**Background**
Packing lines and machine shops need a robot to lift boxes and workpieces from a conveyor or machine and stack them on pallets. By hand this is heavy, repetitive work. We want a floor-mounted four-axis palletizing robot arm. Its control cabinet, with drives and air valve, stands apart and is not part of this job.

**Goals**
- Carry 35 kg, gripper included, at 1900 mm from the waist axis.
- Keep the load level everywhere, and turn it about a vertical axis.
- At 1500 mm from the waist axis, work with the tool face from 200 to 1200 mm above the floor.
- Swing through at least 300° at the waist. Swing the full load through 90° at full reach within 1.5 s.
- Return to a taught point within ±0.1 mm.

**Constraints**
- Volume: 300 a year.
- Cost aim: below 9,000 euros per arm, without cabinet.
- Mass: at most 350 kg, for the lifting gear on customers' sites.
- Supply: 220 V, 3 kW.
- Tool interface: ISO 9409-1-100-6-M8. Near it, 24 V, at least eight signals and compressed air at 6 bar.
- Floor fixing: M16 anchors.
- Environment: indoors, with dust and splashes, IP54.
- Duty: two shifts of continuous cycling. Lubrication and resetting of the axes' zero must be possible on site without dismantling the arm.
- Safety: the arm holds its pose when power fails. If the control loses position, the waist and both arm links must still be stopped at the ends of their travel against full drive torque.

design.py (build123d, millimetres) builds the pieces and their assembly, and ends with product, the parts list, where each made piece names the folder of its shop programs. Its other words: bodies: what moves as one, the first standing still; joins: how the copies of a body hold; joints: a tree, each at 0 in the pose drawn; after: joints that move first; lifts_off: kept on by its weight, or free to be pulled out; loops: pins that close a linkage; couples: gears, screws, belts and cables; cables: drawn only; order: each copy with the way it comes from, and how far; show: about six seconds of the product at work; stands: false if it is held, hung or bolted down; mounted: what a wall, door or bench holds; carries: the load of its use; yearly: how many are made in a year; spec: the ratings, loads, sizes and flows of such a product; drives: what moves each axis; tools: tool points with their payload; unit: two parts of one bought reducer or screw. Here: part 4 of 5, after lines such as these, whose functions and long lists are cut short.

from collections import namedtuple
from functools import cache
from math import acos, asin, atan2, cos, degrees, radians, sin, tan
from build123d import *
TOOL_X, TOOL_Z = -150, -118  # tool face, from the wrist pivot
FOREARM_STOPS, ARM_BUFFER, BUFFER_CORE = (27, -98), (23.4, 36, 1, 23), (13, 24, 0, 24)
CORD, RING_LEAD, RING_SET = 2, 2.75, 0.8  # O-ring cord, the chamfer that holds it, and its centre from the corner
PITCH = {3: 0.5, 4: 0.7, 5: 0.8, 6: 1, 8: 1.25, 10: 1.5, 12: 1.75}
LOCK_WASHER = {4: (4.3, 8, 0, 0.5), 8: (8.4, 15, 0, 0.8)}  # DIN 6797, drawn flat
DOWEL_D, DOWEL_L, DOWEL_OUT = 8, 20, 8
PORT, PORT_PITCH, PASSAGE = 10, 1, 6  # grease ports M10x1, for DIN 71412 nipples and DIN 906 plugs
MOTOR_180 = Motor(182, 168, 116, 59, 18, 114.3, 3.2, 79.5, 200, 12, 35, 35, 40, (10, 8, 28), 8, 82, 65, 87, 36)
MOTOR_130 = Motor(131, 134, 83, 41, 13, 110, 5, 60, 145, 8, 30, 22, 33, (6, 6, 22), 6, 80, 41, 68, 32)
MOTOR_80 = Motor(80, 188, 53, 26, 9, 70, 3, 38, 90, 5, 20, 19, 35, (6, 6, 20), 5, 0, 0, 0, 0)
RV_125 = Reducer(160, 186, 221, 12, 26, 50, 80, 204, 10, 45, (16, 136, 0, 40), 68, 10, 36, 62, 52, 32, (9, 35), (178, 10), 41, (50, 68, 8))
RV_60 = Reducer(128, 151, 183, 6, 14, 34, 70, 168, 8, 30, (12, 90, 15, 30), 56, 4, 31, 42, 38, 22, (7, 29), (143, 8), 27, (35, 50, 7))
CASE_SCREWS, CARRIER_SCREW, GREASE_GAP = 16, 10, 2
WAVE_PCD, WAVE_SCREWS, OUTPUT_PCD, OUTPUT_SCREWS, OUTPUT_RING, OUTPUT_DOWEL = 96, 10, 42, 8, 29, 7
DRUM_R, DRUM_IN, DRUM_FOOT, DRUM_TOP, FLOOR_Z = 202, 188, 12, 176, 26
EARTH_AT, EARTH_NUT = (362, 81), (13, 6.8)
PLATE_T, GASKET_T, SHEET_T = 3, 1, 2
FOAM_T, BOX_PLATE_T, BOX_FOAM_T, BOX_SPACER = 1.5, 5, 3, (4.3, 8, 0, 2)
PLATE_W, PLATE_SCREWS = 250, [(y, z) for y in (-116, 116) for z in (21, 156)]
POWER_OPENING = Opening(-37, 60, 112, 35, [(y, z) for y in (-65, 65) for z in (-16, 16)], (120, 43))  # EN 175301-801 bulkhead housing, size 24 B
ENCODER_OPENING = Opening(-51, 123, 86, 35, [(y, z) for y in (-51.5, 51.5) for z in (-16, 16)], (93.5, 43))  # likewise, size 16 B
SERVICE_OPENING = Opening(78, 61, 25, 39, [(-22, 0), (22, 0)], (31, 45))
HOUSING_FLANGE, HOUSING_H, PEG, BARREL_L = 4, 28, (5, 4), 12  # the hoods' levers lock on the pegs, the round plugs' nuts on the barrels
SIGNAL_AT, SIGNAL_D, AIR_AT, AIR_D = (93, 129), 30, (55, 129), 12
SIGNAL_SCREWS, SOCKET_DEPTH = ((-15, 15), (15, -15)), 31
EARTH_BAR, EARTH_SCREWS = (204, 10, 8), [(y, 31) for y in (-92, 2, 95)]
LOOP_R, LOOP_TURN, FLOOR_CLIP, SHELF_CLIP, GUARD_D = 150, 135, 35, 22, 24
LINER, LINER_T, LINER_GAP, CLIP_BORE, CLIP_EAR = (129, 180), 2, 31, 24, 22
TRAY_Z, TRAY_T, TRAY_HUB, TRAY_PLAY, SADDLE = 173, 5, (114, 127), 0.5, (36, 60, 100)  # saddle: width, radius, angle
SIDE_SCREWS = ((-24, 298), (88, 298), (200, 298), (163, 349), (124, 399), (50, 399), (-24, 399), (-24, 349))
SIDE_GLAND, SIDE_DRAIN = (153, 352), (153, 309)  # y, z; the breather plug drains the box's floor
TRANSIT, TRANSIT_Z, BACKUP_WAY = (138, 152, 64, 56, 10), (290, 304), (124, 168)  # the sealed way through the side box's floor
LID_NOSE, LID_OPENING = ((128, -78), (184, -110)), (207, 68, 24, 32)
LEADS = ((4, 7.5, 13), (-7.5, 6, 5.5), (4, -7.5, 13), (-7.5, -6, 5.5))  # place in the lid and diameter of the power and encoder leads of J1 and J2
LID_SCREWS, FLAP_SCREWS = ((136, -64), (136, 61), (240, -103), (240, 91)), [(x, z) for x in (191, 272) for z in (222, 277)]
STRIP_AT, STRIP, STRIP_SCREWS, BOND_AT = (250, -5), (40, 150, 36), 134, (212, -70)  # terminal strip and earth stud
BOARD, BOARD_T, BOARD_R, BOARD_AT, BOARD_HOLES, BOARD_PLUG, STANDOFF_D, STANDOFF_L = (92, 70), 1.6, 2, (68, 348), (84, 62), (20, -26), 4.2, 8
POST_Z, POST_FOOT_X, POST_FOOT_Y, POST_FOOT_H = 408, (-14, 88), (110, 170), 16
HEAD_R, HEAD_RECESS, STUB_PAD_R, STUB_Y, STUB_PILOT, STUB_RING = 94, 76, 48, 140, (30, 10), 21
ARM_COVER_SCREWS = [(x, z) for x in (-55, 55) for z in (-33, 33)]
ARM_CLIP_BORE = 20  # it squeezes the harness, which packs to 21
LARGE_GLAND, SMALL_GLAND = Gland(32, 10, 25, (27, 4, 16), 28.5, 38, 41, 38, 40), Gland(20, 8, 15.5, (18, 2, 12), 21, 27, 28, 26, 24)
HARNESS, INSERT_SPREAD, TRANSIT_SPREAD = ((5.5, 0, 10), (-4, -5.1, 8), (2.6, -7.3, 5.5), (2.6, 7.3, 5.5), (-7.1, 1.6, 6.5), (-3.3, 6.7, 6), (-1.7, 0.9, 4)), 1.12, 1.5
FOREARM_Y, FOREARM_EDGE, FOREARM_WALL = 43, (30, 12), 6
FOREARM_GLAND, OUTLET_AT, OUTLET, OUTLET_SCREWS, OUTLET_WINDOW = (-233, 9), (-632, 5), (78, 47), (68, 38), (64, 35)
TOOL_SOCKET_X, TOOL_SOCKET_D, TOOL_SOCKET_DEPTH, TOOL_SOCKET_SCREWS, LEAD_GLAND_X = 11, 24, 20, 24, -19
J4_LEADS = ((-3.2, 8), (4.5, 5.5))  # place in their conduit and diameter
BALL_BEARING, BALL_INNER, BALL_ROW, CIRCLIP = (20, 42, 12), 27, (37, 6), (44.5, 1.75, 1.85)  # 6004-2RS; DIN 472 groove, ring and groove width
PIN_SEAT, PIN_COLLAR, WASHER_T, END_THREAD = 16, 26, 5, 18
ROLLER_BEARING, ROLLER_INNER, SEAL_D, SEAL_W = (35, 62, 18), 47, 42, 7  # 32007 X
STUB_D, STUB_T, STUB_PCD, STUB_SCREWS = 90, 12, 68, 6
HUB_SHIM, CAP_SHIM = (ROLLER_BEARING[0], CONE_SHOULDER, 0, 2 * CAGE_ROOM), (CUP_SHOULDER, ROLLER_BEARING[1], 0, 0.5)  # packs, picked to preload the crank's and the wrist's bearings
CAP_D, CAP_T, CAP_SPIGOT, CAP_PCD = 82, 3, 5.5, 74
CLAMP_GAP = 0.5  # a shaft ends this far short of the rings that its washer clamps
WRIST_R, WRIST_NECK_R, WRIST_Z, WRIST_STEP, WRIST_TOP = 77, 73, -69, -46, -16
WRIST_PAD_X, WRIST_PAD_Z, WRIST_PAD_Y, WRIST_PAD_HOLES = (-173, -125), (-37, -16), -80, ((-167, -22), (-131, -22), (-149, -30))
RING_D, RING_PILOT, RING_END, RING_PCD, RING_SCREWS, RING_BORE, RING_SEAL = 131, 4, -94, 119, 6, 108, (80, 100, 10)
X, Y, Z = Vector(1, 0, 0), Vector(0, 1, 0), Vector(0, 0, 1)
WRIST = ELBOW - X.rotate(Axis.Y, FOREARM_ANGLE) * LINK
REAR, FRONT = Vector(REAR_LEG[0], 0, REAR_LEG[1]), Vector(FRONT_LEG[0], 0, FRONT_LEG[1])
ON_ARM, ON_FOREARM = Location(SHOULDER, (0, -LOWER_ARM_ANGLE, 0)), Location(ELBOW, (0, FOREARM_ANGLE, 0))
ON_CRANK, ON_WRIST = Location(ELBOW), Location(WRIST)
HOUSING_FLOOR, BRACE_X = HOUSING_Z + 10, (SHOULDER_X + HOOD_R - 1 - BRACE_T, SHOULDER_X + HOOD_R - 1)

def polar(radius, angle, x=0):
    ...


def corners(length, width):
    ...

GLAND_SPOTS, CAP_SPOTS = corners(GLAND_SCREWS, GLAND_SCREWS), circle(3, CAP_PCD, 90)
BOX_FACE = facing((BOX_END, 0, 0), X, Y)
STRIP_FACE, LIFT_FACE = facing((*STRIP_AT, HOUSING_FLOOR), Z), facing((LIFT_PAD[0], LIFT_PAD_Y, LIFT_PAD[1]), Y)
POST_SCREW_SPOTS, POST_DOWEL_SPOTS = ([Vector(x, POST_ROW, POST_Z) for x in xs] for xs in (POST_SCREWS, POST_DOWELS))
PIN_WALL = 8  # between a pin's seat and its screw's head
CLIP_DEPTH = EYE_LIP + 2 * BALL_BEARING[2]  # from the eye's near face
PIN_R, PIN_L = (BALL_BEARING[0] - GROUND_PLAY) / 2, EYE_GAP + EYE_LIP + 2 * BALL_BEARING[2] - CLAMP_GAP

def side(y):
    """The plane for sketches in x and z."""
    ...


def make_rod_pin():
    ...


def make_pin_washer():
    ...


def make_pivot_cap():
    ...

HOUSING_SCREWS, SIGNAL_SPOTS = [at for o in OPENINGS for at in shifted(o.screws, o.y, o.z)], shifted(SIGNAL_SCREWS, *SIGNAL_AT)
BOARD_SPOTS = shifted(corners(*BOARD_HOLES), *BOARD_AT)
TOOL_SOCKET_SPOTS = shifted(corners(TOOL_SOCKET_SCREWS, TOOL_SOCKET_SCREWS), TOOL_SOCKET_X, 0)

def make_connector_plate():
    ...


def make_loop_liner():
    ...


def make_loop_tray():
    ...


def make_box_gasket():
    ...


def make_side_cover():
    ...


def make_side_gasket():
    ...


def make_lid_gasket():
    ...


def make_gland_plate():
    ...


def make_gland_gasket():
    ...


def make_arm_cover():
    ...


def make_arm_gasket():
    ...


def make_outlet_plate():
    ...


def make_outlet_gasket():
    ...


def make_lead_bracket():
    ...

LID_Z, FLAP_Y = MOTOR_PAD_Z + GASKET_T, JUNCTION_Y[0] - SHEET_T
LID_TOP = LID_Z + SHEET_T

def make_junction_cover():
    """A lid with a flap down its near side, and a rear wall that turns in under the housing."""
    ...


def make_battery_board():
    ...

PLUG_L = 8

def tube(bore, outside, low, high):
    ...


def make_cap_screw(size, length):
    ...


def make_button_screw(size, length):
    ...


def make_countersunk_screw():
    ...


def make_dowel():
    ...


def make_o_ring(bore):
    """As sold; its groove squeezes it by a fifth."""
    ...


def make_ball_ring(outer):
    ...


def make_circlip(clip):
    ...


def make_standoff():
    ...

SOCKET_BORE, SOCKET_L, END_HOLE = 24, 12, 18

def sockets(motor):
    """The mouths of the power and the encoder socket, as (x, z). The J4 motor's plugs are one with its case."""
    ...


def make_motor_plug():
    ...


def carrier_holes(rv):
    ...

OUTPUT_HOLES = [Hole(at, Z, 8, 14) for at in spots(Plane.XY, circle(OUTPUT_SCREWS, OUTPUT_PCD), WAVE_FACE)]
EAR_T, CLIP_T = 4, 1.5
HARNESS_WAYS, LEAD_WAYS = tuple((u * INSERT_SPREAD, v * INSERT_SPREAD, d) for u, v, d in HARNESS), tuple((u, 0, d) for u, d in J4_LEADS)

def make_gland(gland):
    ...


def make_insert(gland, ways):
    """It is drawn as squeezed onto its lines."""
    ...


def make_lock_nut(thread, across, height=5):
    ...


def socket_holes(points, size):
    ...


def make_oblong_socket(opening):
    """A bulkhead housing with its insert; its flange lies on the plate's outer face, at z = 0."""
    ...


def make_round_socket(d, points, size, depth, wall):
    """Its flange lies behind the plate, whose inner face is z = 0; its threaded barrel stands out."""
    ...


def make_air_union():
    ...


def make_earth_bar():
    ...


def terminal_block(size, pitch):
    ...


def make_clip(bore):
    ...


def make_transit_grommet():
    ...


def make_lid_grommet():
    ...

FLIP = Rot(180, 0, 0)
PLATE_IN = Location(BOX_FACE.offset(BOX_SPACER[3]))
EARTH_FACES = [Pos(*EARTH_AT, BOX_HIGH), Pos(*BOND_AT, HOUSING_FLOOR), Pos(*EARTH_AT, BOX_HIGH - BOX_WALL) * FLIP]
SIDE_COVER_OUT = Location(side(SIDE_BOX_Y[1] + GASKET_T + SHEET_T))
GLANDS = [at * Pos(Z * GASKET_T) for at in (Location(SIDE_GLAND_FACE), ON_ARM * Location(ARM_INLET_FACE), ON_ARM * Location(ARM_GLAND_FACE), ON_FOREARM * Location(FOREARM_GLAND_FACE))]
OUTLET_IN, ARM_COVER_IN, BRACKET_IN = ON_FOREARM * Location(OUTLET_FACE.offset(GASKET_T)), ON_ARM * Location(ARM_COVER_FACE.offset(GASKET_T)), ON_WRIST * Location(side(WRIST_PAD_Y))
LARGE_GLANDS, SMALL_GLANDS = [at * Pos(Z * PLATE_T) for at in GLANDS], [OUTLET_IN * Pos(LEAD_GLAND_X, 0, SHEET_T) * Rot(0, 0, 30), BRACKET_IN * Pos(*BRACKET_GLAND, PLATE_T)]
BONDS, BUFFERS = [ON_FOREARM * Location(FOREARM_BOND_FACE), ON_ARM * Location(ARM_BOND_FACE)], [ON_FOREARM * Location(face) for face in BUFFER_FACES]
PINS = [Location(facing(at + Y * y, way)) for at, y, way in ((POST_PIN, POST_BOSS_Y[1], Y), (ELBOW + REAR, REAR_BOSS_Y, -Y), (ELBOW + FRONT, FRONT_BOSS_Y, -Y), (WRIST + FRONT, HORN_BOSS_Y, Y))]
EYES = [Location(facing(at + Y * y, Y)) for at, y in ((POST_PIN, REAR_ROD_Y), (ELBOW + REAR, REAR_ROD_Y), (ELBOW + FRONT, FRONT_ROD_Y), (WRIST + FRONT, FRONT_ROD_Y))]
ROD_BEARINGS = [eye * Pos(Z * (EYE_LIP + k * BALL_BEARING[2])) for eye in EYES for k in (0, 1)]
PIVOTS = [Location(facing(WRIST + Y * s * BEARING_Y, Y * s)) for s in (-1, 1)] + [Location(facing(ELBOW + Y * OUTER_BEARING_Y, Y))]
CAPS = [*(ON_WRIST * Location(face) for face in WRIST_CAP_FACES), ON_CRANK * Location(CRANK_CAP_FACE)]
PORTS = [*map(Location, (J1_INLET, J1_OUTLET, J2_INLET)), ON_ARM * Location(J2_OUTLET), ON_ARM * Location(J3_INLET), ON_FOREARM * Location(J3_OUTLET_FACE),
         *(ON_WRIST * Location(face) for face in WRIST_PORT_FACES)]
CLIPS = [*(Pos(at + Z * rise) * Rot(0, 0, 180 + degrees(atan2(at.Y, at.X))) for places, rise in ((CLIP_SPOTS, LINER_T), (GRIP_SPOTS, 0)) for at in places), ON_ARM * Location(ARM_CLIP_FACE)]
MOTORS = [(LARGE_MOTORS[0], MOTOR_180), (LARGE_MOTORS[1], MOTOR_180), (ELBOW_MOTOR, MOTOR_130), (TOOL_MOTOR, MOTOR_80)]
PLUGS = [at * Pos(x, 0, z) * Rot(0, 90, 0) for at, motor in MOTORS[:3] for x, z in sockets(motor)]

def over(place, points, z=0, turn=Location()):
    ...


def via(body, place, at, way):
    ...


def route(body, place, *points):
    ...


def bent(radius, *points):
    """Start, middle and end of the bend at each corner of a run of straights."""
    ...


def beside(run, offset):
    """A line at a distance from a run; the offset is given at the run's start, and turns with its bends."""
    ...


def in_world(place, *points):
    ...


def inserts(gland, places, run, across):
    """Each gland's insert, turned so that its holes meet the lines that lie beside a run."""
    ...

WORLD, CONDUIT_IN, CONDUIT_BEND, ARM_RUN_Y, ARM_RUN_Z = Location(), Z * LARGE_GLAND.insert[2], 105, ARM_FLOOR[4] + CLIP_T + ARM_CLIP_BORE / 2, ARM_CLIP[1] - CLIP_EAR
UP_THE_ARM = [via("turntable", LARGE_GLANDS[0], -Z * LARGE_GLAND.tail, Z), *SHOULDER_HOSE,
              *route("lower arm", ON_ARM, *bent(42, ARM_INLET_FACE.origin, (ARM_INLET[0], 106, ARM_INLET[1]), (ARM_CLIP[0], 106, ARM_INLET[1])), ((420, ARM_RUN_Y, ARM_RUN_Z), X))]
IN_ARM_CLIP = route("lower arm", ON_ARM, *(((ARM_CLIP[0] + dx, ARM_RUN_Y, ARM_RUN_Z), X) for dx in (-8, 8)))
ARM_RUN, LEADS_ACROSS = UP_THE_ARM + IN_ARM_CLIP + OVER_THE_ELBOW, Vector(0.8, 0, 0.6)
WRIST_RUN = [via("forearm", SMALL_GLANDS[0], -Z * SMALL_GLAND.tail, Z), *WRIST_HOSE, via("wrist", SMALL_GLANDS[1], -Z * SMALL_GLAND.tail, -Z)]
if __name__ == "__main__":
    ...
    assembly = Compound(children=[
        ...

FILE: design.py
        PIVOTS[2] * FLIP * tube(*HUB_SHIM),  # Hub shim-1
        *[at * Pos(Z * ROLLER_BEARING[2]) * tube(*CAP_SHIM) for at in PIVOTS[:2]],  # Cap shim
        *[at * Pos(Z * -RING_SET) * make_o_ring(ROLLER_BEARING[1] - 0.4) for at in CAPS],  # Cap O-ring
        *[at * make_pivot_cap() for at in CAPS],  # Pivot cap
        *[at * make_button_screw(4, 10) for cap in CAPS for at in over(cap, CAP_SPOTS, CAP_T)],  # Cap screw
        *[Pos(at + Z * POST_FOOT_H) * make_cap_screw(10, 30) for at in POST_SCREW_SPOTS],  # Post screw
        *[Pos(at - Z * (DOWEL_L / 2 + 1)) * make_dowel() for at in POST_DOWEL_SPOTS],  # Post dowel
        *[at * make_rod_pin() for at in PINS],  # Rod pin
        *[at * Pos(Z * (-PIN_SEAT - 1 - PIN_WALL)) * FLIP * make_cap_screw(8, 20) for at in PINS],  # Pin screw
        *[at * Pos(Z * (PIN_L + CLAMP_GAP)) * make_pin_washer() for at in PINS],  # Pin washer
        *[at * Pos(Z * (PIN_L + CLAMP_GAP + WASHER_T)) * make_countersunk_screw() for at in PINS],  # Pin washer screw
        *[at * make_ball_ring(False) for at in ROD_BEARINGS],  # Rod bearing inner
        *[at * make_ball_ring(True) for at in ROD_BEARINGS],  # Rod bearing outer
        *[at * Pos(Z * CLIP_DEPTH) * make_circlip(CIRCLIP) for at in EYES],  # Circlip
        PLATE_IN * Pos(Z * -BOX_FOAM_T) * make_box_gasket(),  # Box gasket-1
        *[at * tube(*BOX_SPACER) for at in over(Location(BOX_FACE), PLATE_SCREWS)],  # Plate spacer
        PLATE_IN * make_connector_plate(),  # Connector plate-1
        *[at * make_button_screw(4, 16) for at in over(PLATE_IN, PLATE_SCREWS, BOX_PLATE_T)],  # Plate screw
        PLATE_IN * Pos(*POWER_OPENING[:2], BOX_PLATE_T) * make_oblong_socket(POWER_OPENING),  # Power socket-1
        PLATE_IN * Pos(*ENCODER_OPENING[:2], BOX_PLATE_T) * make_oblong_socket(ENCODER_OPENING),  # Encoder socket-1
        PLATE_IN * Pos(*SERVICE_OPENING[:2], BOX_PLATE_T) * make_oblong_socket(SERVICE_OPENING),  # Service socket-1
        PLATE_IN * Pos(*SIGNAL_AT) * make_round_socket(SIGNAL_D, SIGNAL_SCREWS, 4, SOCKET_DEPTH, BOX_PLATE_T),  # Signal socket-1
        PLATE_IN * make_earth_bar(),  # Earth bar-1
        *[at * make_button_screw(4, 10) for at in over(PLATE_IN, HOUSING_SCREWS, BOX_PLATE_T + HOUSING_FLANGE) + over(PLATE_IN, SIGNAL_SPOTS, BOX_PLATE_T)],  # Socket screw
        *[at * tube(*LOCK_WASHER[4]) for at in over(PLATE_IN, EARTH_SCREWS, BOX_PLATE_T)],  # Bar washer
        *[at * make_button_screw(4, 12) for at in over(PLATE_IN, EARTH_SCREWS, BOX_PLATE_T + LOCK_WASHER[4][3])],  # Bar screw
        PLATE_IN * Pos(*AIR_AT, BOX_PLATE_T) * make_air_union(),  # Air union-1
        PLATE_IN * Pos(*AIR_AT) * FLIP * make_lock_nut(AIR_D, 17),  # Air union nut-1
        *[at * tube(*LOCK_WASHER[8]) for at in EARTH_FACES],  # Earth washer
        EARTH_FACES[0] * Pos(Z * LOCK_WASHER[8][3]) * make_button_screw(8, 25),  # Earth stud-1
        EARTH_FACES[1] * Pos(Z * LOCK_WASHER[8][3]) * make_button_screw(8, 10),  # Earth screw-1
        EARTH_FACES[2] * Pos(Z * LOCK_WASHER[8][3]) * make_lock_nut(8, *EARTH_NUT),  # Earth nut-1
        Pos(Z * FLOOR_Z) * make_loop_liner(),  # Loop liner-1
        Pos(Z * TRAY_Z) * make_loop_tray(),  # Loop tray-1
        *[at * make_clip(CLIP_BORE) for at in CLIPS[:4]],  # Harness clip
        CLIPS[4] * make_clip(ARM_CLIP_BORE),  # Arm clip-1
        *[at * Pos(Z * 2 * CLIP_T) * make_cap_screw(6, 12) for at in CLIPS],  # Clip screw
        Location(STRIP_FACE) * terminal_block(STRIP, STRIP_SCREWS),  # Terminal strip-1
        *[at * make_cap_screw(4, 12) for at in over(Location(STRIP_FACE), [(0, -STRIP_SCREWS / 2), (0, STRIP_SCREWS / 2)], EAR_T)],  # Strip screw
        Pos(Z * (LID_Z - FOAM_T)) * make_lid_gasket(),  # Lid gasket-1
        Location() * make_junction_cover(),  # Junction cover-1
        Pos(*LID_OPENING[:2], LID_Z) * make_lid_grommet(),  # Lid grommet-1
        *[Pos(x, y, LID_TOP) * make_button_screw(4, 8) for x, y in LID_SCREWS],  # Lid screw
        *[at * tube(*LOCK_WASHER[4]) for at in over(Location(side(FLAP_Y)), FLAP_SCREWS)],  # Flap washer
        *[at * make_button_screw(4, 8) for at in over(Location(side(FLAP_Y)), FLAP_SCREWS, LOCK_WASHER[4][3])],  # Flap screw
        Location() * make_transit_grommet(),  # Transit grommet-1
        SIDE_COVER_OUT * Pos(Z * SHEET_T) * make_side_gasket(),  # Side gasket-1
        SIDE_COVER_OUT * make_side_cover(),  # Side cover-1
        *[at * make_button_screw(4, 10) for at in over(SIDE_COVER_OUT, SIDE_SCREWS, 0, FLIP)],  # Side screw
        *[at * make_standoff() for at in over(SIDE_COVER_OUT, BOARD_SPOTS)],  # Standoff
        SIDE_COVER_OUT * Pos(*BOARD_AT, STANDOFF_L) * make_battery_board(),  # Battery board-1
        *[at * make_button_screw(3, 6) for at in over(SIDE_COVER_OUT, BOARD_SPOTS, STANDOFF_L + BOARD_T)],  # Board screw
        *[at * Pos(Z * -GASKET_T) * make_gland_gasket() for at in GLANDS],  # Gland gasket
        *[at * make_gland_plate() for at in GLANDS],  # Gland plate
        *[at * make_gland(LARGE_GLAND) for at in LARGE_GLANDS],  # Gland
        *[at * make_insert(LARGE_GLAND, HARNESS_WAYS) for at in inserts(LARGE_GLAND, LARGE_GLANDS, ARM_RUN, Y)],  # Gland insert
        *[at * FLIP * make_lock_nut(LARGE_GLAND.thread, LARGE_GLAND.nut) for at in GLANDS],  # Gland nut
        *[at * make_button_screw(4, 12) for gland in GLANDS for at in over(gland, GLAND_SPOTS, PLATE_T)],  # Gland screw
        ARM_COVER_IN * Pos(Z * -FOAM_T) * make_arm_gasket(),  # Arm gasket-1
        ARM_COVER_IN * make_arm_cover(),  # Arm cover-1
        *[at * make_button_screw(4, 12) for at in over(ARM_COVER_IN, ARM_COVER_SCREWS, PLATE_T)],  # Arm cover screw
        *[at * tube(*BUFFER_CORE) for at in BUFFERS],  # Buffer core
        *[at * tube(*ARM_BUFFER) for at in BUFFERS],  # Forearm buffer
        *[at * Pos(Z * BUFFER_CORE[3]) * make_cap_screw(12, 45) for at in BUFFERS],  # Core screw
        *[at * tube(*LOCK_WASHER[4]) for at in BONDS],  # Bond washer
        *[at * Pos(Z * LOCK_WASHER[4][3]) * make_button_screw(4, 6) for at in BONDS],  # Bond screw
        OUTLET_IN * Pos(Z * -FOAM_T) * make_outlet_gasket(),  # Outlet gasket-1
        OUTLET_IN * make_outlet_plate(),  # Outlet plate-1
        OUTLET_IN * Pos(TOOL_SOCKET_X, 0) * make_round_socket(TOOL_SOCKET_D, corners(TOOL_SOCKET_SCREWS, TOOL_SOCKET_SCREWS), 3, TOOL_SOCKET_DEPTH, SHEET_T),  # Tool socket-1
        *[at * make_button_screw(3, 8) for at in over(OUTLET_IN, TOOL_SOCKET_SPOTS, SHEET_T)],  # Tool socket screw
        *[at * make_button_screw(4, 10) for at in over(OUTLET_IN, corners(*OUTLET_SCREWS), SHEET_T)],  # Outlet screw
        BRACKET_IN * make_lead_bracket(),  # Lead bracket-1
        *[at * make_button_screw(5, 10) for at in over(BRACKET_IN, WRIST_PAD_HOLES, PLATE_T)],  # Bracket screw
        *[at * make_gland(SMALL_GLAND) for at in SMALL_GLANDS],  # Lead gland
        *[at * make_insert(SMALL_GLAND, LEAD_WAYS) for at in inserts(SMALL_GLAND, SMALL_GLANDS, WRIST_RUN, LEADS_ACROSS)],  # Lead insert
        *[at * Pos(Z * -wall) * FLIP * make_lock_nut(SMALL_GLAND.thread, SMALL_GLAND.nut, 4) for at, wall in zip(SMALL_GLANDS, (SHEET_T, PLATE_T))],  # Lead gland nut
        *[at * make_motor_plug() for at in PLUGS],  # Motor plug
    ])


# ---------------------------------------------------------------- the product
WHITE, ORANGE, BLACK = "#f2f2f2 paint", "#e0661a paint", "#1c1c1c paint"


def n(name, first=1, last=None):
    """Copies of a piece, from first to last."""
    return [f"{name}-{k}" for k in range(first, (last or first) + 1)]


def made(name, material, finish, **more):
    return name, {"folder": name.lower().replace(" ", "_"), "material": material, "finish": finish, **more}


def bought(name, what, finish=None, grams=None, **more):
    return name, {"bought": what, **({"finish": finish} if finish else {}), **({"grams": grams} if grams else {}), **more}


def thread(d, at, way, length, male=False, pitch=None):
    return {"male": male, "d": d, "pitch": pitch or PITCH[d], "from": list(Vector(at)), "to": list(Vector(at) + way * length)}


def threads(holes):
    return [thread(h.d, h.at, h.way, h.depth) for h in holes]


def motor_pieces(size, motor, what, grams):
    what = f"AC servo motor {what}, 220 V, with shaft oil seal, 24 V holding brake, thermal protector and multi-turn absolute encoder"
    plugs = [thread(SOCKET_BORE, (x, 0, z), -X, SOCKET_L + 2, pitch=1) for x, z in sockets(motor) if motor.encoder]
    return [bought(f"{size} motor", what, BLACK, grams[0], material="aluminium", threads=plugs),
            bought(f"{size} motor shaft", what, "steel", grams[1], material="steel", threads=[thread(motor.end_screw, Z * motor.shaft_l, -Z, END_HOLE)]),
            bought(f"{size} key", "parallel key DIN 6885 A {}x{}x{}".format(*motor.key), "steel", material="steel C45"),
            o_ring(f"{size} motor O-ring", 2 * motor.ring - CORD),
            bought(f"{size} motor screw", f"ISO4762 M{motor.screw}x{motor.grip}", "blackened steel")]


def o_ring(name, bore):
    return bought(name, f"ORING {bore:g}x{CORD}", "black rubber", material="rubber NBR")


def lip_seal(name, *sizes):
    return bought(name, "rotary shaft seal DIN 3760 {}x{}x{}".format(*sizes), "black rubber", material="rubber NBR")


def reducer_pieces(size, rv, what, grams, finish):
    return [bought(f"{size} reducer case", what, finish, grams[0], material="steel"),
            bought(f"{size} reducer carrier", what, "steel", grams[1], material="steel", threads=threads(carrier_holes(rv))),
            bought(f"{size} input gear", what, "steel", grams[2], material="steel"),
            lip_seal(f"{size} reducer seal", rv.carrier, *rv.seal), lip_seal(f"{size} input seal", *rv.input_seal),
            o_ring(f"{size} pilot O-ring", rv.pilot - 0.4), o_ring(f"{size} face O-ring", 2 * rv.ring - CORD),
            bought(f"{size} case screw", f"ISO4762 M{rv.screw}x{rv.case_grip}", "blackened steel"),
            bought(f"{size} carrier screw", f"ISO4762 M{CARRIER_SCREW}x{rv.bolts[3]}", "blackened steel")]


def socket(name, what, grams, points=(), size=4):
    return bought(name, what + ", in a die-cast housing with its gasket", "black paint", grams, material="aluminium", threads=threads(socket_holes(points, size)))


def gland_pieces(name, insert, gland, lines, finish, grams, nut=5):
    size = f"M{gland.thread}x1.5"
    return [bought(name, f"conduit gland {size} with strain relief and face seal, IP68, for {gland.conduit:g} mm corrugated conduit", finish, grams, material="PA6",
                   threads=[thread(gland.thread, (0, 0, 0), -Z, gland.tail, True, 1.5)]),
            bought(f"{name} nut", f"lock nut {size}", "black plastic", material="PA6", threads=[thread(gland.thread, (0, 0, 0), Z, nut, pitch=1.5)]),
            bought(insert, f"slit sealing insert for an {size} gland, {len(lines)} holes", "black rubber", material="rubber EPDM")]


def port_fitting(name, what, length, material="steel", finish="zinc steel"):
    return bought(name, f"{what} M{PORT}x{PORT_PITCH}", finish, material=material, threads=[thread(PORT, (0, 0, 0), -Z, length, True, PORT_PITCH)])


LARGE_GEAR, WAVE_GEAR = "cycloidal reducer RV-125N, ratio 121", "strain wave reducer size 25, ratio 80, with crossed roller output bearing"
ROLLER, BALL = "tapered roller bearing 32007 X, 35x62x18", "sealed ball bearing 6004-2RS, 20x42x12, greased for life"
# Cap screws are class 12.9 and go in with thread locker; gear screws, plugs and nipples with thread sealant.
SCREWS = {
    "ISO4762 M4x12": ["Strip screw"], "ISO4762 M4x30": ["Ring screw"], "ISO4762 M5x20": ["Wave gear screw", "Wave generator screw"],
    "ISO4762 M6x12": ["Clip screw"], "ISO4762 M6x40": ["Elbow gear screw"], "ISO4762 M8x16": ["Stub screw"], "ISO4762 M8x20": ["Pin screw"], "ISO4762 M8x25": ["Flange screw"], "ISO4762 M8x35": ["Buffer screw"],
    "ISO4762 M8x45": ["Large gear screw"], "ISO4762 M8x70": ["Shoulder gear screw"], "ISO4762 M10x30": ["Post screw"], "ISO4762 M12x45": ["Core screw"],
    "ISO10642 M8x20": ["Shaft screw", "Pin washer screw"],
    "ISO7380 M3x6": ["Board screw"], "ISO7380 M3x8": ["Tool socket screw"], "ISO7380 M4x6": ["Bond screw"], "ISO7380 M4x8": ["Lid screw", "Flap screw"],
    "ISO7380 M4x10": ["Cap screw", "Side screw", "Socket screw", "Outlet screw"], "ISO7380 M4x12": ["Gland screw", "Arm cover screw", "Bar screw"], "ISO7380 M4x16": ["Plate screw"],
    "ISO7380 M5x10": ["Bracket screw"], "ISO7380 M8x10": ["Earth screw"],
    "ISO7380 M8x25": ["Earth stud"], "ISO4032 M8": ["Earth nut"], "ISO2338 8x20": ["Carrier dowel", "Post dowel", "Flange dowel"]}
PIECES = dict([
    made("Base", "cast iron", ORANGE), made("Turntable", "ductile iron", WHITE), made("Post", "cast iron", WHITE), made("Bell crank", "ductile iron", ORANGE),  # ductile: QT500-7
    made("Rear rod", "cast iron", WHITE), made("Front rod", "cast iron", WHITE),
    made("Lower arm", "aluminium A356", WHITE), made("Forearm", "aluminium A356", WHITE), made("Wrist", "aluminium A356", WHITE),  # heat treated to T6 by the foundry
    made("Rod pin", "alloy steel 42CrMo4", "blackened steel"), made("Wrist shaft", "alloy steel 42CrMo4", "blackened steel"), made("Crank stub", "alloy steel 42CrMo4", "blackened steel"),
    made("Pin washer", "steel C45", "zinc steel"), made("Shaft washer", "steel C45", "zinc steel"), made("Spacer", "steel C45", "blackened steel"),
    made("Tool flange", "steel C45", "blackened steel"), made("Pivot cap", "aluminium 6061-T6", ORANGE), made("Seal ring", "aluminium 6061-T6", WHITE),
    made("Connector plate", "mild steel S235", ORANGE), made("Side cover", "steel DC01", ORANGE), made("Junction cover", "steel DC01", WHITE),
    made("Gland plate", "steel DC01", WHITE), made("Arm cover", "steel DC01", WHITE), made("Outlet plate", "steel DC01", WHITE),
    made("Battery board", "FR4", "green"), made("Lead bracket", "steel DC01", WHITE),
    *(made(f"{name} gasket", "foam", "black rubber") for name in ("Box", "Side", "Lid", "Arm", "Outlet")),  # closed-cell EPDM, drawn as cut
    made("Gland gasket", "rubber NBR", "black rubber"), made("Ring gasket", "rubber NBR", "black rubber"),  # these two are drawn as cut, and are screwed down by a fifth
    made("Stop pin", "structural steel S355", "zinc steel"), made("Shoulder clamp ring", "steel C45", "blackened steel"), made("Elbow clamp ring", "steel C45", "blackened steel"),
    made("Loop liner", "acetal (POM)", "#e8e8e8 plastic"), made("Loop tray", "acetal (POM)", "#e8e8e8 plastic"),
    *motor_pieces("Large", MOTOR_180, "180 frame 3 kW 14.3 N m, 43 N m and 4000 rpm at most, brake of at least 12 N m, IP65", (14500, 4500)),
    *motor_pieces("Elbow", MOTOR_130, "130 frame 1.8 kW 6 N m, 18 N m and 5000 rpm at most, brake of at least 5 N m, IP65", (6600, 1900)),
    *motor_pieces("Wrist", MOTOR_80, "80 frame 750 W 2.39 N m 3000 rpm, IP67", (2700, 700)),
    *reducer_pieces("Large", RV_125, LARGE_GEAR, (4900, 8400, 450), "steel"), bought("Shoulder input gear", LARGE_GEAR, "steel", 800, material="steel"),
    *reducer_pieces("Elbow", RV_60, "cycloidal reducer RV-60N, ratio 121", (3200, 5400, 200), WHITE),
    bought("Wave gear case", WAVE_GEAR, "steel", 800, material="steel"), bought("Wave generator", WAVE_GEAR, "steel", 200, material="steel"),
    bought("Wave gear output", WAVE_GEAR, "steel", 500, material="steel", threads=threads(OUTPUT_HOLES)),
    bought("Pivot bearing cone", ROLLER, "steel", 140, material="bearing steel 100Cr6"), bought("Pivot bearing cup", ROLLER, "steel", 85, material="bearing steel 100Cr6"),
    bought("Rod bearing inner", BALL, "steel", 24, material="bearing steel 100Cr6"), bought("Rod bearing outer", BALL, "blackened steel", 45, material="bearing steel 100Cr6"),
    bought("Circlip", "circlip DIN 472 42x1.75", "blackened steel", material="spring steel", flexible=True),
    bought("Hub circlip", "circlip DIN 472 62x2", "blackened steel", material="spring steel", flexible=True),
    bought("Hub shim", "inner ring spacer with shims 35x41, 8 mm", "steel", material="steel"), bought("Cap shim", "outer ring shim pack 55x62, 0.5 mm", "steel", material="spring steel"),
    bought("Cup spacer", "outer ring spacer 55x62x3", "steel", material="steel"),
    o_ring("Cap O-ring", ROLLER_BEARING[1] - 0.4), o_ring("Flange O-ring", 2 * OUTPUT_RING - CORD), o_ring("Stub O-ring", 2 * STUB_RING - CORD),
    bought("Plate spacer", "spacer ring 4.3x8x2", "zinc steel", material="steel"), bought("Buffer core", "spacer sleeve 13x24x24", "zinc steel", material="steel"),
    bought("Forearm buffer", "polyurethane buffer sleeve 36x22 for a 24 core, 95 Shore A", "#e8e8e8 plastic", material="TPU"),
    bought("Standoff", "blind self-clinching standoff M3x8", "zinc steel", material="steel", threads=[thread(3, Z * STANDOFF_L, -Z, STANDOFF_L - SHEET_T)]),
    lip_seal("Flange seal", *RING_SEAL), lip_seal("Pivot seal", SEAL_D, ROLLER_BEARING[1], SEAL_W),
    bought("Waist seal", "V-ring seal VL 400", "black rubber", material="rubber NBR"),
    port_fitting("Grease nipple", "grease nipple DIN 71412 A", 6), port_fitting("Drain plug", "socket plug DIN 906", PLUG_L),
    port_fitting("Breather plug", "sintered breather and drain plug", PLUG_L, "brass", "brass"),
    bought("Stop buffer", "polyurethane buffer sleeve 44x35x20", "#e8e8e8 plastic", material="TPU"),
    socket("Power socket", "modular heavy-duty connector size 24 B, 500 V, 6 poles 40 A, 6 poles 25 A, 12 poles 10 A and earth, keyed", 300),
    socket("Encoder socket", "heavy-duty connector size 16 B, 40 poles 250 V 10 A, with screen frame, keyed", 220),
    socket("Service socket", "brake release socket, 6 poles 24 V 10 A, keyed", 70),
    socket("Signal socket", "round socket with coupling thread, 12 poles 24 V 2 A, keyed", 40, SIGNAL_SCREWS),
    socket("Tool socket", "round socket M23, 12 poles 24 V 2 A and one 6 mm air way, potted, keyed", 35, corners(TOOL_SOCKET_SCREWS, TOOL_SOCKET_SCREWS), 3),
    bought("Earth bar", "earth and shield terminal bar 10x8x204", "brass", 130, material="brass", threads=threads(socket_holes(EARTH_SCREWS, 4))),
    *(bought(name, "toothed lock washer DIN 6797 A 4.3", "zinc steel", material="spring steel") for name in ("Bar washer", "Flap washer", "Bond washer")),
    bought("Earth washer", "toothed lock washer DIN 6797 A 8.4", "zinc steel", material="spring steel"),
    bought("Lid grommet", "split four-cable sealing grommet 24x32, IP65", "#e8e8e8 plastic", material="rubber EPDM"),
    bought("Transit grommet", "split eight-cable sealing grommet 64x56, IP65", "black rubber", material="rubber EPDM"),
    bought("Air union", "push-in bulkhead union M12 for 6 mm tube", "nickel", 20, material="brass", threads=[thread(AIR_D, (0, 0, 0), -Z, 18, True, 1)]),
    bought("Air union nut", "lock nut M12x1", "nickel", material="brass", threads=[thread(AIR_D, (0, 0, 0), Z, 5, pitch=1)]),
    bought("Harness clip", "cushioned P-clip 24 mm", "zinc steel", 18, material="steel"), bought("Arm clip", "cushioned P-clip 20 mm", "zinc steel", 16, material="steel"),
    bought("Terminal strip", "two-row plug-in terminal strip, 500 V, 8 poles 41 A and 20 poles 24 A", "grey plastic", 220, material="PA6"),
    *gland_pieces("Gland", "Gland insert", LARGE_GLAND, HARNESS, "black plastic", 50), *gland_pieces("Lead gland", "Lead insert", SMALL_GLAND, J4_LEADS, "#e8e8e8 plastic", 20, 4),
    bought("Motor plug", "round motor plug M24, keyed", "black plastic", 30, material="zinc", threads=[thread(SOCKET_BORE, (0, 0, 0), -Z, SOCKET_L, True, 1)]),
    *(bought(name, what, "blackened steel" if "4762" in what else "zinc steel") for what, names in SCREWS.items() for name in names)])

DRIVE_NAMES = (("Large", 1), ("Large", 2), ("Elbow", 1), ("Wrist", 1))
GEARS = ("Large input gear-1", "Shoulder input gear-1", "Elbow input gear-1", "Wave generator-1")
GEAR_SCREWS = ("Large gear screw-1", "Shoulder gear screw-1", "Elbow gear screw-1", "Wave generator screw-1")
REDUCERS, CLAMP_RINGS = (RV_125, RV_125, RV_60), ([], ["Shoulder clamp ring-1"], ["Elbow clamp ring-1"])


def part_of(drive, name, count=1):
    size, k = DRIVE_NAMES[drive]
    return n(f"{size} {name}", (k - 1) * count + 1, k * count)


def case_side(drive):
    return [*part_of(drive, "reducer case"), *part_of(drive, "reducer seal"), *part_of(drive, "pilot O-ring"), *part_of(drive, "case screw", CASE_SCREWS)]


def carrier_screws(drive):
    return part_of(drive, "carrier screw", REDUCERS[drive].bolts[0])


def carrier_side(drive):
    return [*part_of(drive, "reducer carrier"), *part_of(drive, "face O-ring"), *carrier_screws(drive), *CLAMP_RINGS[drive], *n("Carrier dowel", drive + 1)]


def motor_side(drive):
    return [*part_of(drive, "motor"), *part_of(drive, "motor O-ring"), *part_of(drive, "motor screw", 4), *(n("Motor plug", 2 * drive + 1, 2 * drive + 2) + part_of(drive, "input seal")) * (drive < 3)]


def rotor(drive):
    return [*part_of(drive, "motor shaft"), *part_of(drive, "key"), GEARS[drive], GEAR_SCREWS[drive]]


def pin_set(k):
    return [*n("Rod pin", k), *n("Pin screw", k), *n("Pin washer", k), *n("Pin washer screw", k), *n("Rod bearing inner", 2 * k - 1, 2 * k)]


def gland_set(k):
    return [*n("Gland gasket", k), *n("Gland plate", k), *n("Gland", k), *n("Gland insert", k), *n("Gland nut", k), *n("Gland screw", 4 * k - 3, 4 * k)]


def lead_gland_set(k):
    return [*n("Lead gland", k), *n("Lead insert", k), *n("Lead gland nut", k)]


BODIES = {
    "base": ["Base-1", *case_side(0)],
    "tray": ["Loop tray-1"],
    "turntable": ["Turntable-1", "Post-1", *carrier_side(0), *case_side(1), *motor_side(0), *motor_side(1), *pin_set(1), *gland_set(1), *n("Post screw", 1, 3), *n("Post dowel", 1, 2),
                  "Grease nipple-2", "Drain plug-1", "Breather plug-2", *n("Harness clip", 3, 4), *n("Clip screw", 3, 4), "Lid gasket-1", *n("Flap washer", 1, 4),
                  "Stop pin-1", *n("Stop buffer", 1, 2), "Buffer screw-1", "Earth washer-2", "Earth screw-1", "Lid grommet-1", "Transit grommet-1",
                  "Terminal strip-1", *n("Strip screw", 1, 2), "Junction cover-1", *n("Lid screw", 1, 4), *n("Flap screw", 1, 4),
                  "Side gasket-1", "Side cover-1", *n("Side screw", 1, len(SIDE_SCREWS)), *n("Standoff", 1, 4), "Battery board-1", *n("Board screw", 1, 4)],
    "lower arm": ["Lower arm-1", *carrier_side(1), *case_side(2), *gland_set(2), *gland_set(3), "Arm cover-1", *n("Arm cover screw", 1, 4), "Grease nipple-3", "Drain plug-2",
                  "Arm gasket-1", "Arm clip-1", "Clip screw-5", "Bond washer-2", "Bond screw-2", "Stub O-ring-1",
                  "Crank stub-1", *n("Stub screw", 1, STUB_SCREWS), *n("Pivot bearing cone", 3, 4), "Hub shim-1", "Shaft washer-3", "Shaft screw-3"],
    "forearm": ["Forearm-1", *carrier_side(2), *motor_side(2), *gland_set(4), *lead_gland_set(1), "Outlet gasket-1", "Outlet plate-1", "Tool socket-1", *n("Tool socket screw", 1, 4),
                *n("Buffer core", 1, 2), *n("Forearm buffer", 1, 2), *n("Core screw", 1, 2),
                *n("Outlet screw", 1, 4), "Drain plug-3", "Bond washer-1", "Bond screw-1", "Wrist shaft-1", *n("Spacer", 1, 2), *n("Pivot bearing cone", 1, 2), *n("Shaft washer", 1, 2), *n("Shaft screw", 1, 2)],
    "wrist": ["Wrist-1", *motor_side(3), *pin_set(4), *n("Grease nipple", 4, 6), "Drain plug-4", "Wave gear case-1", *n("Wave gear screw", 1, WAVE_SCREWS), "Seal ring-1", "Flange seal-1", *n("Ring screw", 1, RING_SCREWS),
              *n("Pivot bearing cup", 1, 2), *n("Pivot seal", 1, 2), *n("Pivot cap", 1, 2), *n("Cap screw", 1, 6), *n("Cap shim", 1, 2), *n("Cap O-ring", 1, 2), "Ring gasket-1",
              "Lead bracket-1", *n("Bracket screw", 1, 3), *lead_gland_set(2)],
    "flange": ["Tool flange-1", "Wave gear output-1", "Flange O-ring-1", "Flange dowel-1", *n("Flange screw", 1, OUTPUT_SCREWS)],
    "crank": ["Bell crank-1", *pin_set(2), *pin_set(3), *n("Pivot bearing cup", 3, 4), "Hub circlip-1", *n("Cup spacer", 1, 2), "Pivot seal-3", "Cap O-ring-3", "Pivot cap-3", *n("Cap screw", 7, 9), "Grease nipple-7"],
    "rear rod": ["Rear rod-1", *n("Rod bearing outer", 1, 4), *n("Circlip", 1, 2)],
    "front rod": ["Front rod-1", *n("Rod bearing outer", 5, 8), *n("Circlip", 3, 4)],
    **{f"J{k + 1} rotor": rotor(k) for k in range(4)}}


def hinge(name, on, moves, at, axis, span=None):
    return {"name": name, "type": "hinge", "on": on, "moves": moves, "at": list(at), "axis": list(axis), **({"range": span} if span else {})}


def put(copies, way=None, travel=60):
    return {"put": [copies] if isinstance(copies, str) else list(copies), **({"from": list(way), "travel": travel} if way else {})}


def group(name, steps, way, travel, **more):
    return [{"group": name, "steps": steps}, {**put("@" + name, way, travel), **more}]


def fit_reducer(drive, way):
    return [*group(f"J{drive + 1} reducer", [put(part_of(drive, "reducer case") + part_of(drive, "reducer carrier")), put(part_of(drive, "reducer seal"), way, 30),
                                             put(part_of(drive, "pilot O-ring"), -way, 45), put(part_of(drive, "face O-ring"), way, 10), put(n("Carrier dowel", drive + 1), way, 20)], way, 100),
            put(part_of(drive, "case screw", CASE_SCREWS), way, 90)]


def fit_motor(drive, way):
    across = (MOTORS[drive][0] * Pos(X)).position - MOTORS[drive][0].position
    return [*[put(part_of(drive, "input seal"), way, 20)] * (drive < 3), put(part_of(drive, "motor O-ring"), way, 10),
            *group(f"J{drive + 1} motor", [put(part_of(drive, "motor") + part_of(drive, "motor shaft")), put(part_of(drive, "key"), across, 20),
                                           put(GEARS[drive], -way, 50), put(GEAR_SCREWS[drive], -way, 80)], way, 260),
            put(part_of(drive, "motor screw", 4), way, 260)]


def outward(place):
    return (place * Pos(Z)).position - place.position


def fit_gland(k):
    way = outward(GLANDS[k - 1])
    return [put(n("Gland gasket", k), way, 10), *group(f"gland {k}", [put(n("Gland plate", k)), put(n("Gland", k), way, 20), put(n("Gland nut", k), -way, 20)], way, 20),
            put(n("Gland screw", 4 * k - 3, 4 * k), way, 20), put(n("Gland insert", k), way, 40)]


def lead_gland_steps(k):
    return [put(n("Lead gland", k), -Y, 15), put(n("Lead gland nut", k), Y, 15), put(n("Lead insert", k), -Y, 30)]


def eye_steps(k):
    way = outward(PINS[k - 1])
    return [*(put(n("Rod bearing inner", b) + n("Rod bearing outer", b), Y, 40) for b in (2 * k - 1, 2 * k)), put(n("Circlip", k), Y, 10),
            put(n("Rod pin", k), -way, 40), put(n("Pin washer", k), way, 20), put(n("Pin washer screw", k), way, 30)]


def pivot_bearing(k, way):
    return put(n("Pivot bearing cone", k) + n("Pivot bearing cup", k), way, 50)


def close_pivot(k, way):
    return [put(n("Shaft washer", k), way, 20), put(n("Shaft screw", k), way, 30), put(n("Cap O-ring", k), way, 10), put(n("Pivot cap", k), way, 20),
            put(n("Cap screw", 3 * k - 2, 3 * k), way, 20), put(n("Grease nipple", k + 4), way, 15)]

# The linkage goes on one fit at a time: the crank on its stub, each rod on the crank, then post and wrist on the rods' free pins.
ORDER = [
    put("Base-1"), put("Breather plug-1", -Z, 15), put("Loop liner-1", Z, 200), put(n("Harness clip", 1, 2), Z, 200), put(n("Clip screw", 1, 2), Z, 200), put("Loop tray-1", Z, 130),
    put("Earth washer-1", Z, 5), put("Earth stud-1", Z, 30), put("Earth washer-3", -Z, 20), put("Earth nut-1", -Z, 20), put("Grease nipple-1", outward(PORTS[0]), 15),
    put("Waist seal-1", Z, 50), *fit_reducer(0, Z), put("Box gasket-1", X, 20), put(n("Plate spacer", 1, 4), X, 10),
    *group("connectors", [put("Connector plate-1"), put(["Power socket-1", "Encoder socket-1", "Service socket-1"], X, 40), put(["Signal socket-1", "Earth bar-1"], -X, 20),
                          put(n("Socket screw", 1, len(HOUSING_SCREWS + SIGNAL_SPOTS)), X, 40), put(n("Bar washer", 1, 3), X, 5), put(n("Bar screw", 1, 3), X, 20),
                          put("Air union-1", X, 30), put("Air union nut-1", -X, 30)], X, 50),
    put(n("Plate screw", 1, 4), X, 20),
    *group("turntable", [put("Turntable-1"), put("Stop pin-1", -Z, 70), put("Buffer screw-1", Y, 30), put("Stop buffer-1", -Z, 30), put("Stop buffer-2", Y, 30),
                         put("Drain plug-1", outward(PORTS[1]), 15), put(["Grease nipple-2", "Breather plug-2"], -X, 15)], Z, 120),
    put(carrier_screws(0), Z, 60), *fit_motor(0, Z),
    *fit_reducer(1, Y), *group("lower arm", [put("Lower arm-1"), *fit_reducer(2, -Y), put("Stub O-ring-1", Y, 10), put("Crank stub-1", Y, 20), put(n("Stub screw", 1, STUB_SCREWS), Y, 80),
                         put(["Grease nipple-3", "Drain plug-2"], Y, 40)], Y, 120),
    put(CLAMP_RINGS[1], Y, 40), put(carrier_screws(1), Y, 60), *fit_motor(1, -Y),
    put("Forearm-1", -Y, 60), put(CLAMP_RINGS[2], -Y, 80), put(carrier_screws(2), -Y, 80),
    put("Bond washer-1", -Y, 90), put("Bond screw-1", -Y, 90), put("Drain plug-3", outward(PORTS[5]), 15), *fit_motor(2, -Y),
    *group("crank", [put("Bell crank-1"), put("Pivot seal-3", -Y, 20), pivot_bearing(4, Y), put("Cup spacer-1", Y, 40), put("Hub circlip-1", Y, 40)], Y, 80),
    put("Hub shim-1", Y, 40), put("Cup spacer-2", Y, 40), pivot_bearing(3, Y), *close_pivot(3, Y),
    *group("rear rod", [put("Rear rod-1"), *eye_steps(1), *eye_steps(2)], -Y, 25), put("Pin screw-2", Y, 40),
    {"put": ["Post-1"], "path": [list(-Y * (PIN_SEAT + 1)), list(X * 200)]}, put(n("Post dowel", 1, 2), Z, 40), put(n("Post screw", 1, 3), Z, 40), put("Pin screw-1", -Y, 40),
    *group("front rod", [put("Front rod-1"), *eye_steps(3), *eye_steps(4)], -Y, 25), put("Pin screw-3", Y, 80),
    *group("wrist", [put("Wrist-1"), put(["Wave gear case-1", "Wave gear output-1"], -Z, 50), put(n("Wave gear screw", 1, WAVE_SCREWS), -Z, 50), put("Flange dowel-1", -Z, 20),
                     put("Flange O-ring-1", -Z, 10), put("Ring gasket-1", -Z, 40), put("Seal ring-1", -Z, 40), put(n("Ring screw", 1, RING_SCREWS), -Z, 40), put("Flange seal-1", -Z, 20), put("Tool flange-1", -Z, 30),
                     put(n("Flange screw", 1, OUTPUT_SCREWS), -Z, 50), put("Grease nipple-4", -X, 15), put("Drain plug-4", X, 15)],
           -Y, 25, turn={"at": list(WRIST + FRONT), "axis": list(Y), "angle": 35}),
    put("Wrist shaft-1", -Y, 170), put("Pin screw-4", -Y, 30),
    *(step for k, way in ((1, -Y), (2, Y)) for step in (put(n("Spacer", k), way, 50), put(n("Pivot seal", k), way, 50), pivot_bearing(k, way), put(n("Cap shim", k), way, 20), *close_pivot(k, way))),
    put(n("Buffer core", 1, 2), Y, 30), put(n("Core screw", 1, 2), Y, 50), put(n("Forearm buffer", 1, 2), Y, 40),
    *fit_motor(3, Z), {"put": n("Harness clip", 3, 4), "path": [list(X * 25), list(Z * 130)]}, put(n("Clip screw", 3, 4), Z, 130),
    put("Earth washer-2", Z, 130), put("Earth screw-1", Z, 130), put("Terminal strip-1", Z, 130), put(n("Strip screw", 1, 2), Z, 130),
    *(step for k in (1, 2, 3, 4) for step in fit_gland(k)),
    put(["Arm clip-1", "Bond washer-2"], Y, 60), put(["Clip screw-5", "Bond screw-2"], Y, 60), put("Arm gasket-1", Y, 10), put("Arm cover-1", Y, 10), put(n("Arm cover screw", 1, 4), Y, 20),
    put("Outlet gasket-1", -Y, 10),
    *group("outlet", [put("Outlet plate-1"), *lead_gland_steps(1), put("Tool socket-1", Y, 20), put(n("Tool socket screw", 1, 4), -Y, 20)], -Y, 30), put(n("Outlet screw", 1, 4), -Y, 20),
    *group("bracket", [put("Lead bracket-1"), *lead_gland_steps(2)], -Y, 20), put(n("Bracket screw", 1, 3), -Y, 20),
    *(put(n("Motor plug", k + 1), outward(at), 14) for k, at in enumerate(PLUGS)),
    put("Lid gasket-1", Z, 10), put("Junction cover-1", X, 180), put("Lid grommet-1", Z, 10), put(n("Lid screw", 1, 4), Z, 20), put(n("Flap washer", 1, 4), -Y, 5), put(n("Flap screw", 1, 4), -Y, 20),
    put("Transit grommet-1", Z, 15), put("Side gasket-1", Y, 10),
    *group("side cover", [put("Side cover-1"), put(n("Standoff", 1, 4), Y, 20), put("Battery board-1", -Y, 10), put(n("Board screw", 1, 4), -Y, 10)], Y, 40), put(n("Side screw", 1, len(SIDE_SCREWS)), Y, 20)]


def cable(d, *runs, finish="black rubber"):
    return {"d": d, "finish": finish, "through": [point for run in runs for point in run]}


EARTH, AIR = {"finish": "green plastic"}, {"finish": "blue plastic"}
STRIP_FRONT, STRIP_TOP, PLATE_X = STRIP_AT[0] - STRIP[0] / 2, HOUSING_FLOOR + STRIP[2], PLATE_IN.position.X
SOCKET_BACK, BAR_BACK = PLATE_X - SOCKET_DEPTH, PLATE_X - EARTH_BAR[2]
LOOP_Z = (FLOOR_Z + LINER_T + CLIP_T + CLIP_BORE / 2, TRAY_Z + TRAY_T + GUARD_D / 2, HOUSING_FLOOR + CLIP_T + CLIP_BORE / 2)  # on the liner, on the tray, in the upper clip
TRANSIT_AT, FOREARM_RUN_Y = Vector(TRANSIT[:2]), 14
TO_TRANSIT = route("turntable", WORLD, ((245, 55, 213), Y), *bent(45, (245, 55, 213), (245, TRANSIT[1], 213), TRANSIT_AT + Z * 213, TRANSIT_AT + Z * 300))
IN_TRANSIT = route("turntable", WORLD, (TRANSIT_AT + Z * (TRANSIT_Z[0] - 4), Z), *bent(44, TRANSIT_AT, TRANSIT_AT + Z * SIDE_GLAND[1], (0, TRANSIT[1], SIDE_GLAND[1])))
# The signal guard's lines lie round the backup lead: the angle of each, and where it starts behind the connector plate.
SIGNAL_R, SIGNAL_LINES = 6.8, {"J1": (120, (SOCKET_BACK, -30, 129)), "J2": (60, (SOCKET_BACK, -21, 129)), "J3": (300, (SOCKET_BACK, -30, 117)), "J4": (180, (SOCKET_BACK, -42, 123)),
                               "tool": (0, (SOCKET_BACK, *SIGNAL_AT)), "air": (240, (PLATE_X - 13, *AIR_AT))}


def waist_loop(hand):
    """A guard's run: from its clip along the floor round the pedestal, up round the tray's saddle, and back along the tray to its clip on the turntable."""
    def ring(body, angle, z, way):
        return via(body, Rot(0, 0, hand * angle), (LOOP_R, 0, z), Y * hand * way)
    low, tray, high = LOOP_Z
    roll = (tray - low) / 2
    return [*(ring("base", angle, low, 1) for angle in (FLOOR_CLIP - 4, FLOOR_CLIP + 4, 70, 100)),
            *(via("tray", Rot(0, 0, hand * LOOP_TURN), (LOOP_R, hand * roll * s, low + roll * (1 - c)), (0, hand * c, s)) for c, s in (polar(1, a) for a in range(0, 181, 30))),
            *(ring("turntable", angle, z, -1) for angle, z in ((105, tray), (78, tray), (36, high), (SHELF_CLIP + 4, high), (SHELF_CLIP - 4, high)))]


def trunk(hand, start, u, v, *ending):
    """From behind the connector plate through a guard, at a place in it, into the junction box."""
    run = [*route("base", WORLD, ((205, hand * 36, LOOP_Z[0]), -X)), *waist_loop(hand), *route("turntable", WORLD, *(((x, y, LOOP_Z[2]), way) for x, y, way in ending))]
    return route("base", WORLD, (start, -X)) + beside(run, (0, u, -v))


def signal_trunk(name=None):
    angle, start = SIGNAL_LINES.get(name, (0, (SOCKET_BACK, -54, 123)))
    return trunk(1, start, *polar(SIGNAL_R * bool(name), angle), (173, 24, X), (205, 56, Y))


def harness(k, name=None):
    """One line of the arm harness in three stretches: from the terminal strip or the base to the side box, up the lower arm, and over the elbow into the forearm."""
    (u, v, _), first, second = HARNESS[k], len(UP_THE_ARM), len(UP_THE_ARM + IN_ARM_CLIP)
    below, tight, line = beside(TO_TRANSIT, (u, 0, v)), beside(ARM_RUN, (0, u, v)), beside(ARM_RUN, Vector(0, u, v) * INSERT_SPREAD)
    if name:
        below = signal_trunk(name) + route("turntable", WORLD, ((216 + 1.2 * u, 112, 212 + 1.6 * v), Y)) + below[4:]
    return below + beside(IN_TRANSIT, Vector(v, u) * TRANSIT_SPREAD), line[:first], tight[first:second] + line[second:]


def local(place, point):
    return in_world(place.inverse(), point[1])[0]


def in_forearm(line, y, radius, *points):
    """On from the forearm's gland to a depth in the hollow, and round the corners given."""
    start = local(ON_FOREARM, line[-1][-1])
    return route("forearm", ON_FOREARM, *bent(radius, start, (start.X, y, start.Z), *points))


def to_tool_socket(k, name, dz, **finish):
    line, x, z = harness(k, name), OUTLET_AT[0] + TOOL_SOCKET_X, OUTLET_AT[1] + dz
    return cable(HARNESS[k][2], *line, in_forearm(line, 4 - dz, 22, (x, 4 - dz, z), (x, -FOREARM_Y, z)), [via("forearm", OUTLET_IN, (TOOL_SOCKET_X, dz, -TOOL_SOCKET_DEPTH), Z)], **finish)


def arm_earths():
    """From the terminal strip to the lower arm's stud, and from there to the forearm's."""
    (*below, over), d = harness(6), HARNESS[6][2]
    lug_in, lug_out = (via("lower arm", BONDS[1], (s * 4, 0, 1), Z * s) for s in (-1, 1))
    return [cable(d, *below, route("lower arm", ON_ARM, ((480, 120, -40), X)), [lug_in], **EARTH),
            cable(d, [lug_out], route("lower arm", ON_ARM, ((520, 124, -42), X)), over[2:],
                  route("forearm", ON_FOREARM, ((-212, 4, -10), (1, 0.3, -0.7)), ((-176, 8, -30), X)), [via("forearm", BONDS[0], (0, -4, 1), -Z)], **EARTH)]


def plug_end(body, k):
    return [via(body, PLUGS[k], Z * 7, -Z)]


def waist_lead(k, *points):
    """Out through the lid and round the corners given to a plug of J1 or J2: a motor's lead from the terminal strip, an encoder's from the base."""
    u, v, d = LEADS[k]
    head, foot = Vector(LID_OPENING[0] + u, LID_OPENING[1] + v, LID_TOP), Vector(STRIP_AT[0] - 8 + u, 38 + v, STRIP_TOP)
    below = signal_trunk(f"J{k // 2 + 1}") if k % 2 else route("turntable", WORLD, (foot, head - Z * 22 - foot))
    start = Vector(below[-1][1])
    turn = [start + Y * 54] * (k % 2)
    return cable(d, below, route("turntable", WORLD, *bent(max(3.2 * d, 26), start, *turn, head - Z * 22, head + Z * points[0], *points[1:], PLUGS[k].position)), plug_end("turntable", k))


def elbow_lead(k, name, plug, x, z):
    """Through the bulkhead, out of the forearm's pocket and under the J3 motor to one of its plugs."""
    line, at = harness(k, name), (ON_FOREARM.inverse() * PLUGS[plug]).position
    return cable(HARNESS[k][2], *line, in_forearm(line, FOREARM_RUN_Y, 35, (x, FOREARM_RUN_Y, z), (x, at.Y - 4, z), at + Vector(-76, 0, -46), at - Z * 46, at), plug_end("forearm", plug))


def wrist_lead(k, name, way):
    """Along the forearm, through the conduit between the two small glands, and into the side of one of the J4 motor's boxes."""
    line, loop, (x, z) = harness(k, name), beside(WRIST_RUN, LEADS_ACROSS * J4_LEADS[way][0]), sockets(MOTOR_80)[way]
    out, start, end, run_y = local(ON_FOREARM, loop[0]), local(ON_WRIST, loop[-1]), Vector(TOOL_X + x - 6, -17, WRIST_TOP - z - 8 * way), -MOTOR_80.frame / 2 - 6
    return cable(HARNESS[k][2], *line, in_forearm(line, FOREARM_RUN_Y + 8 * way, 32, (out.X, FOREARM_RUN_Y + 8 * way, out.Z), out), loop,
                 route("wrist", ON_WRIST, *bent(26, start, (start.X, run_y, start.Z), (end.X, run_y, end.Z), end), (end, Y)))
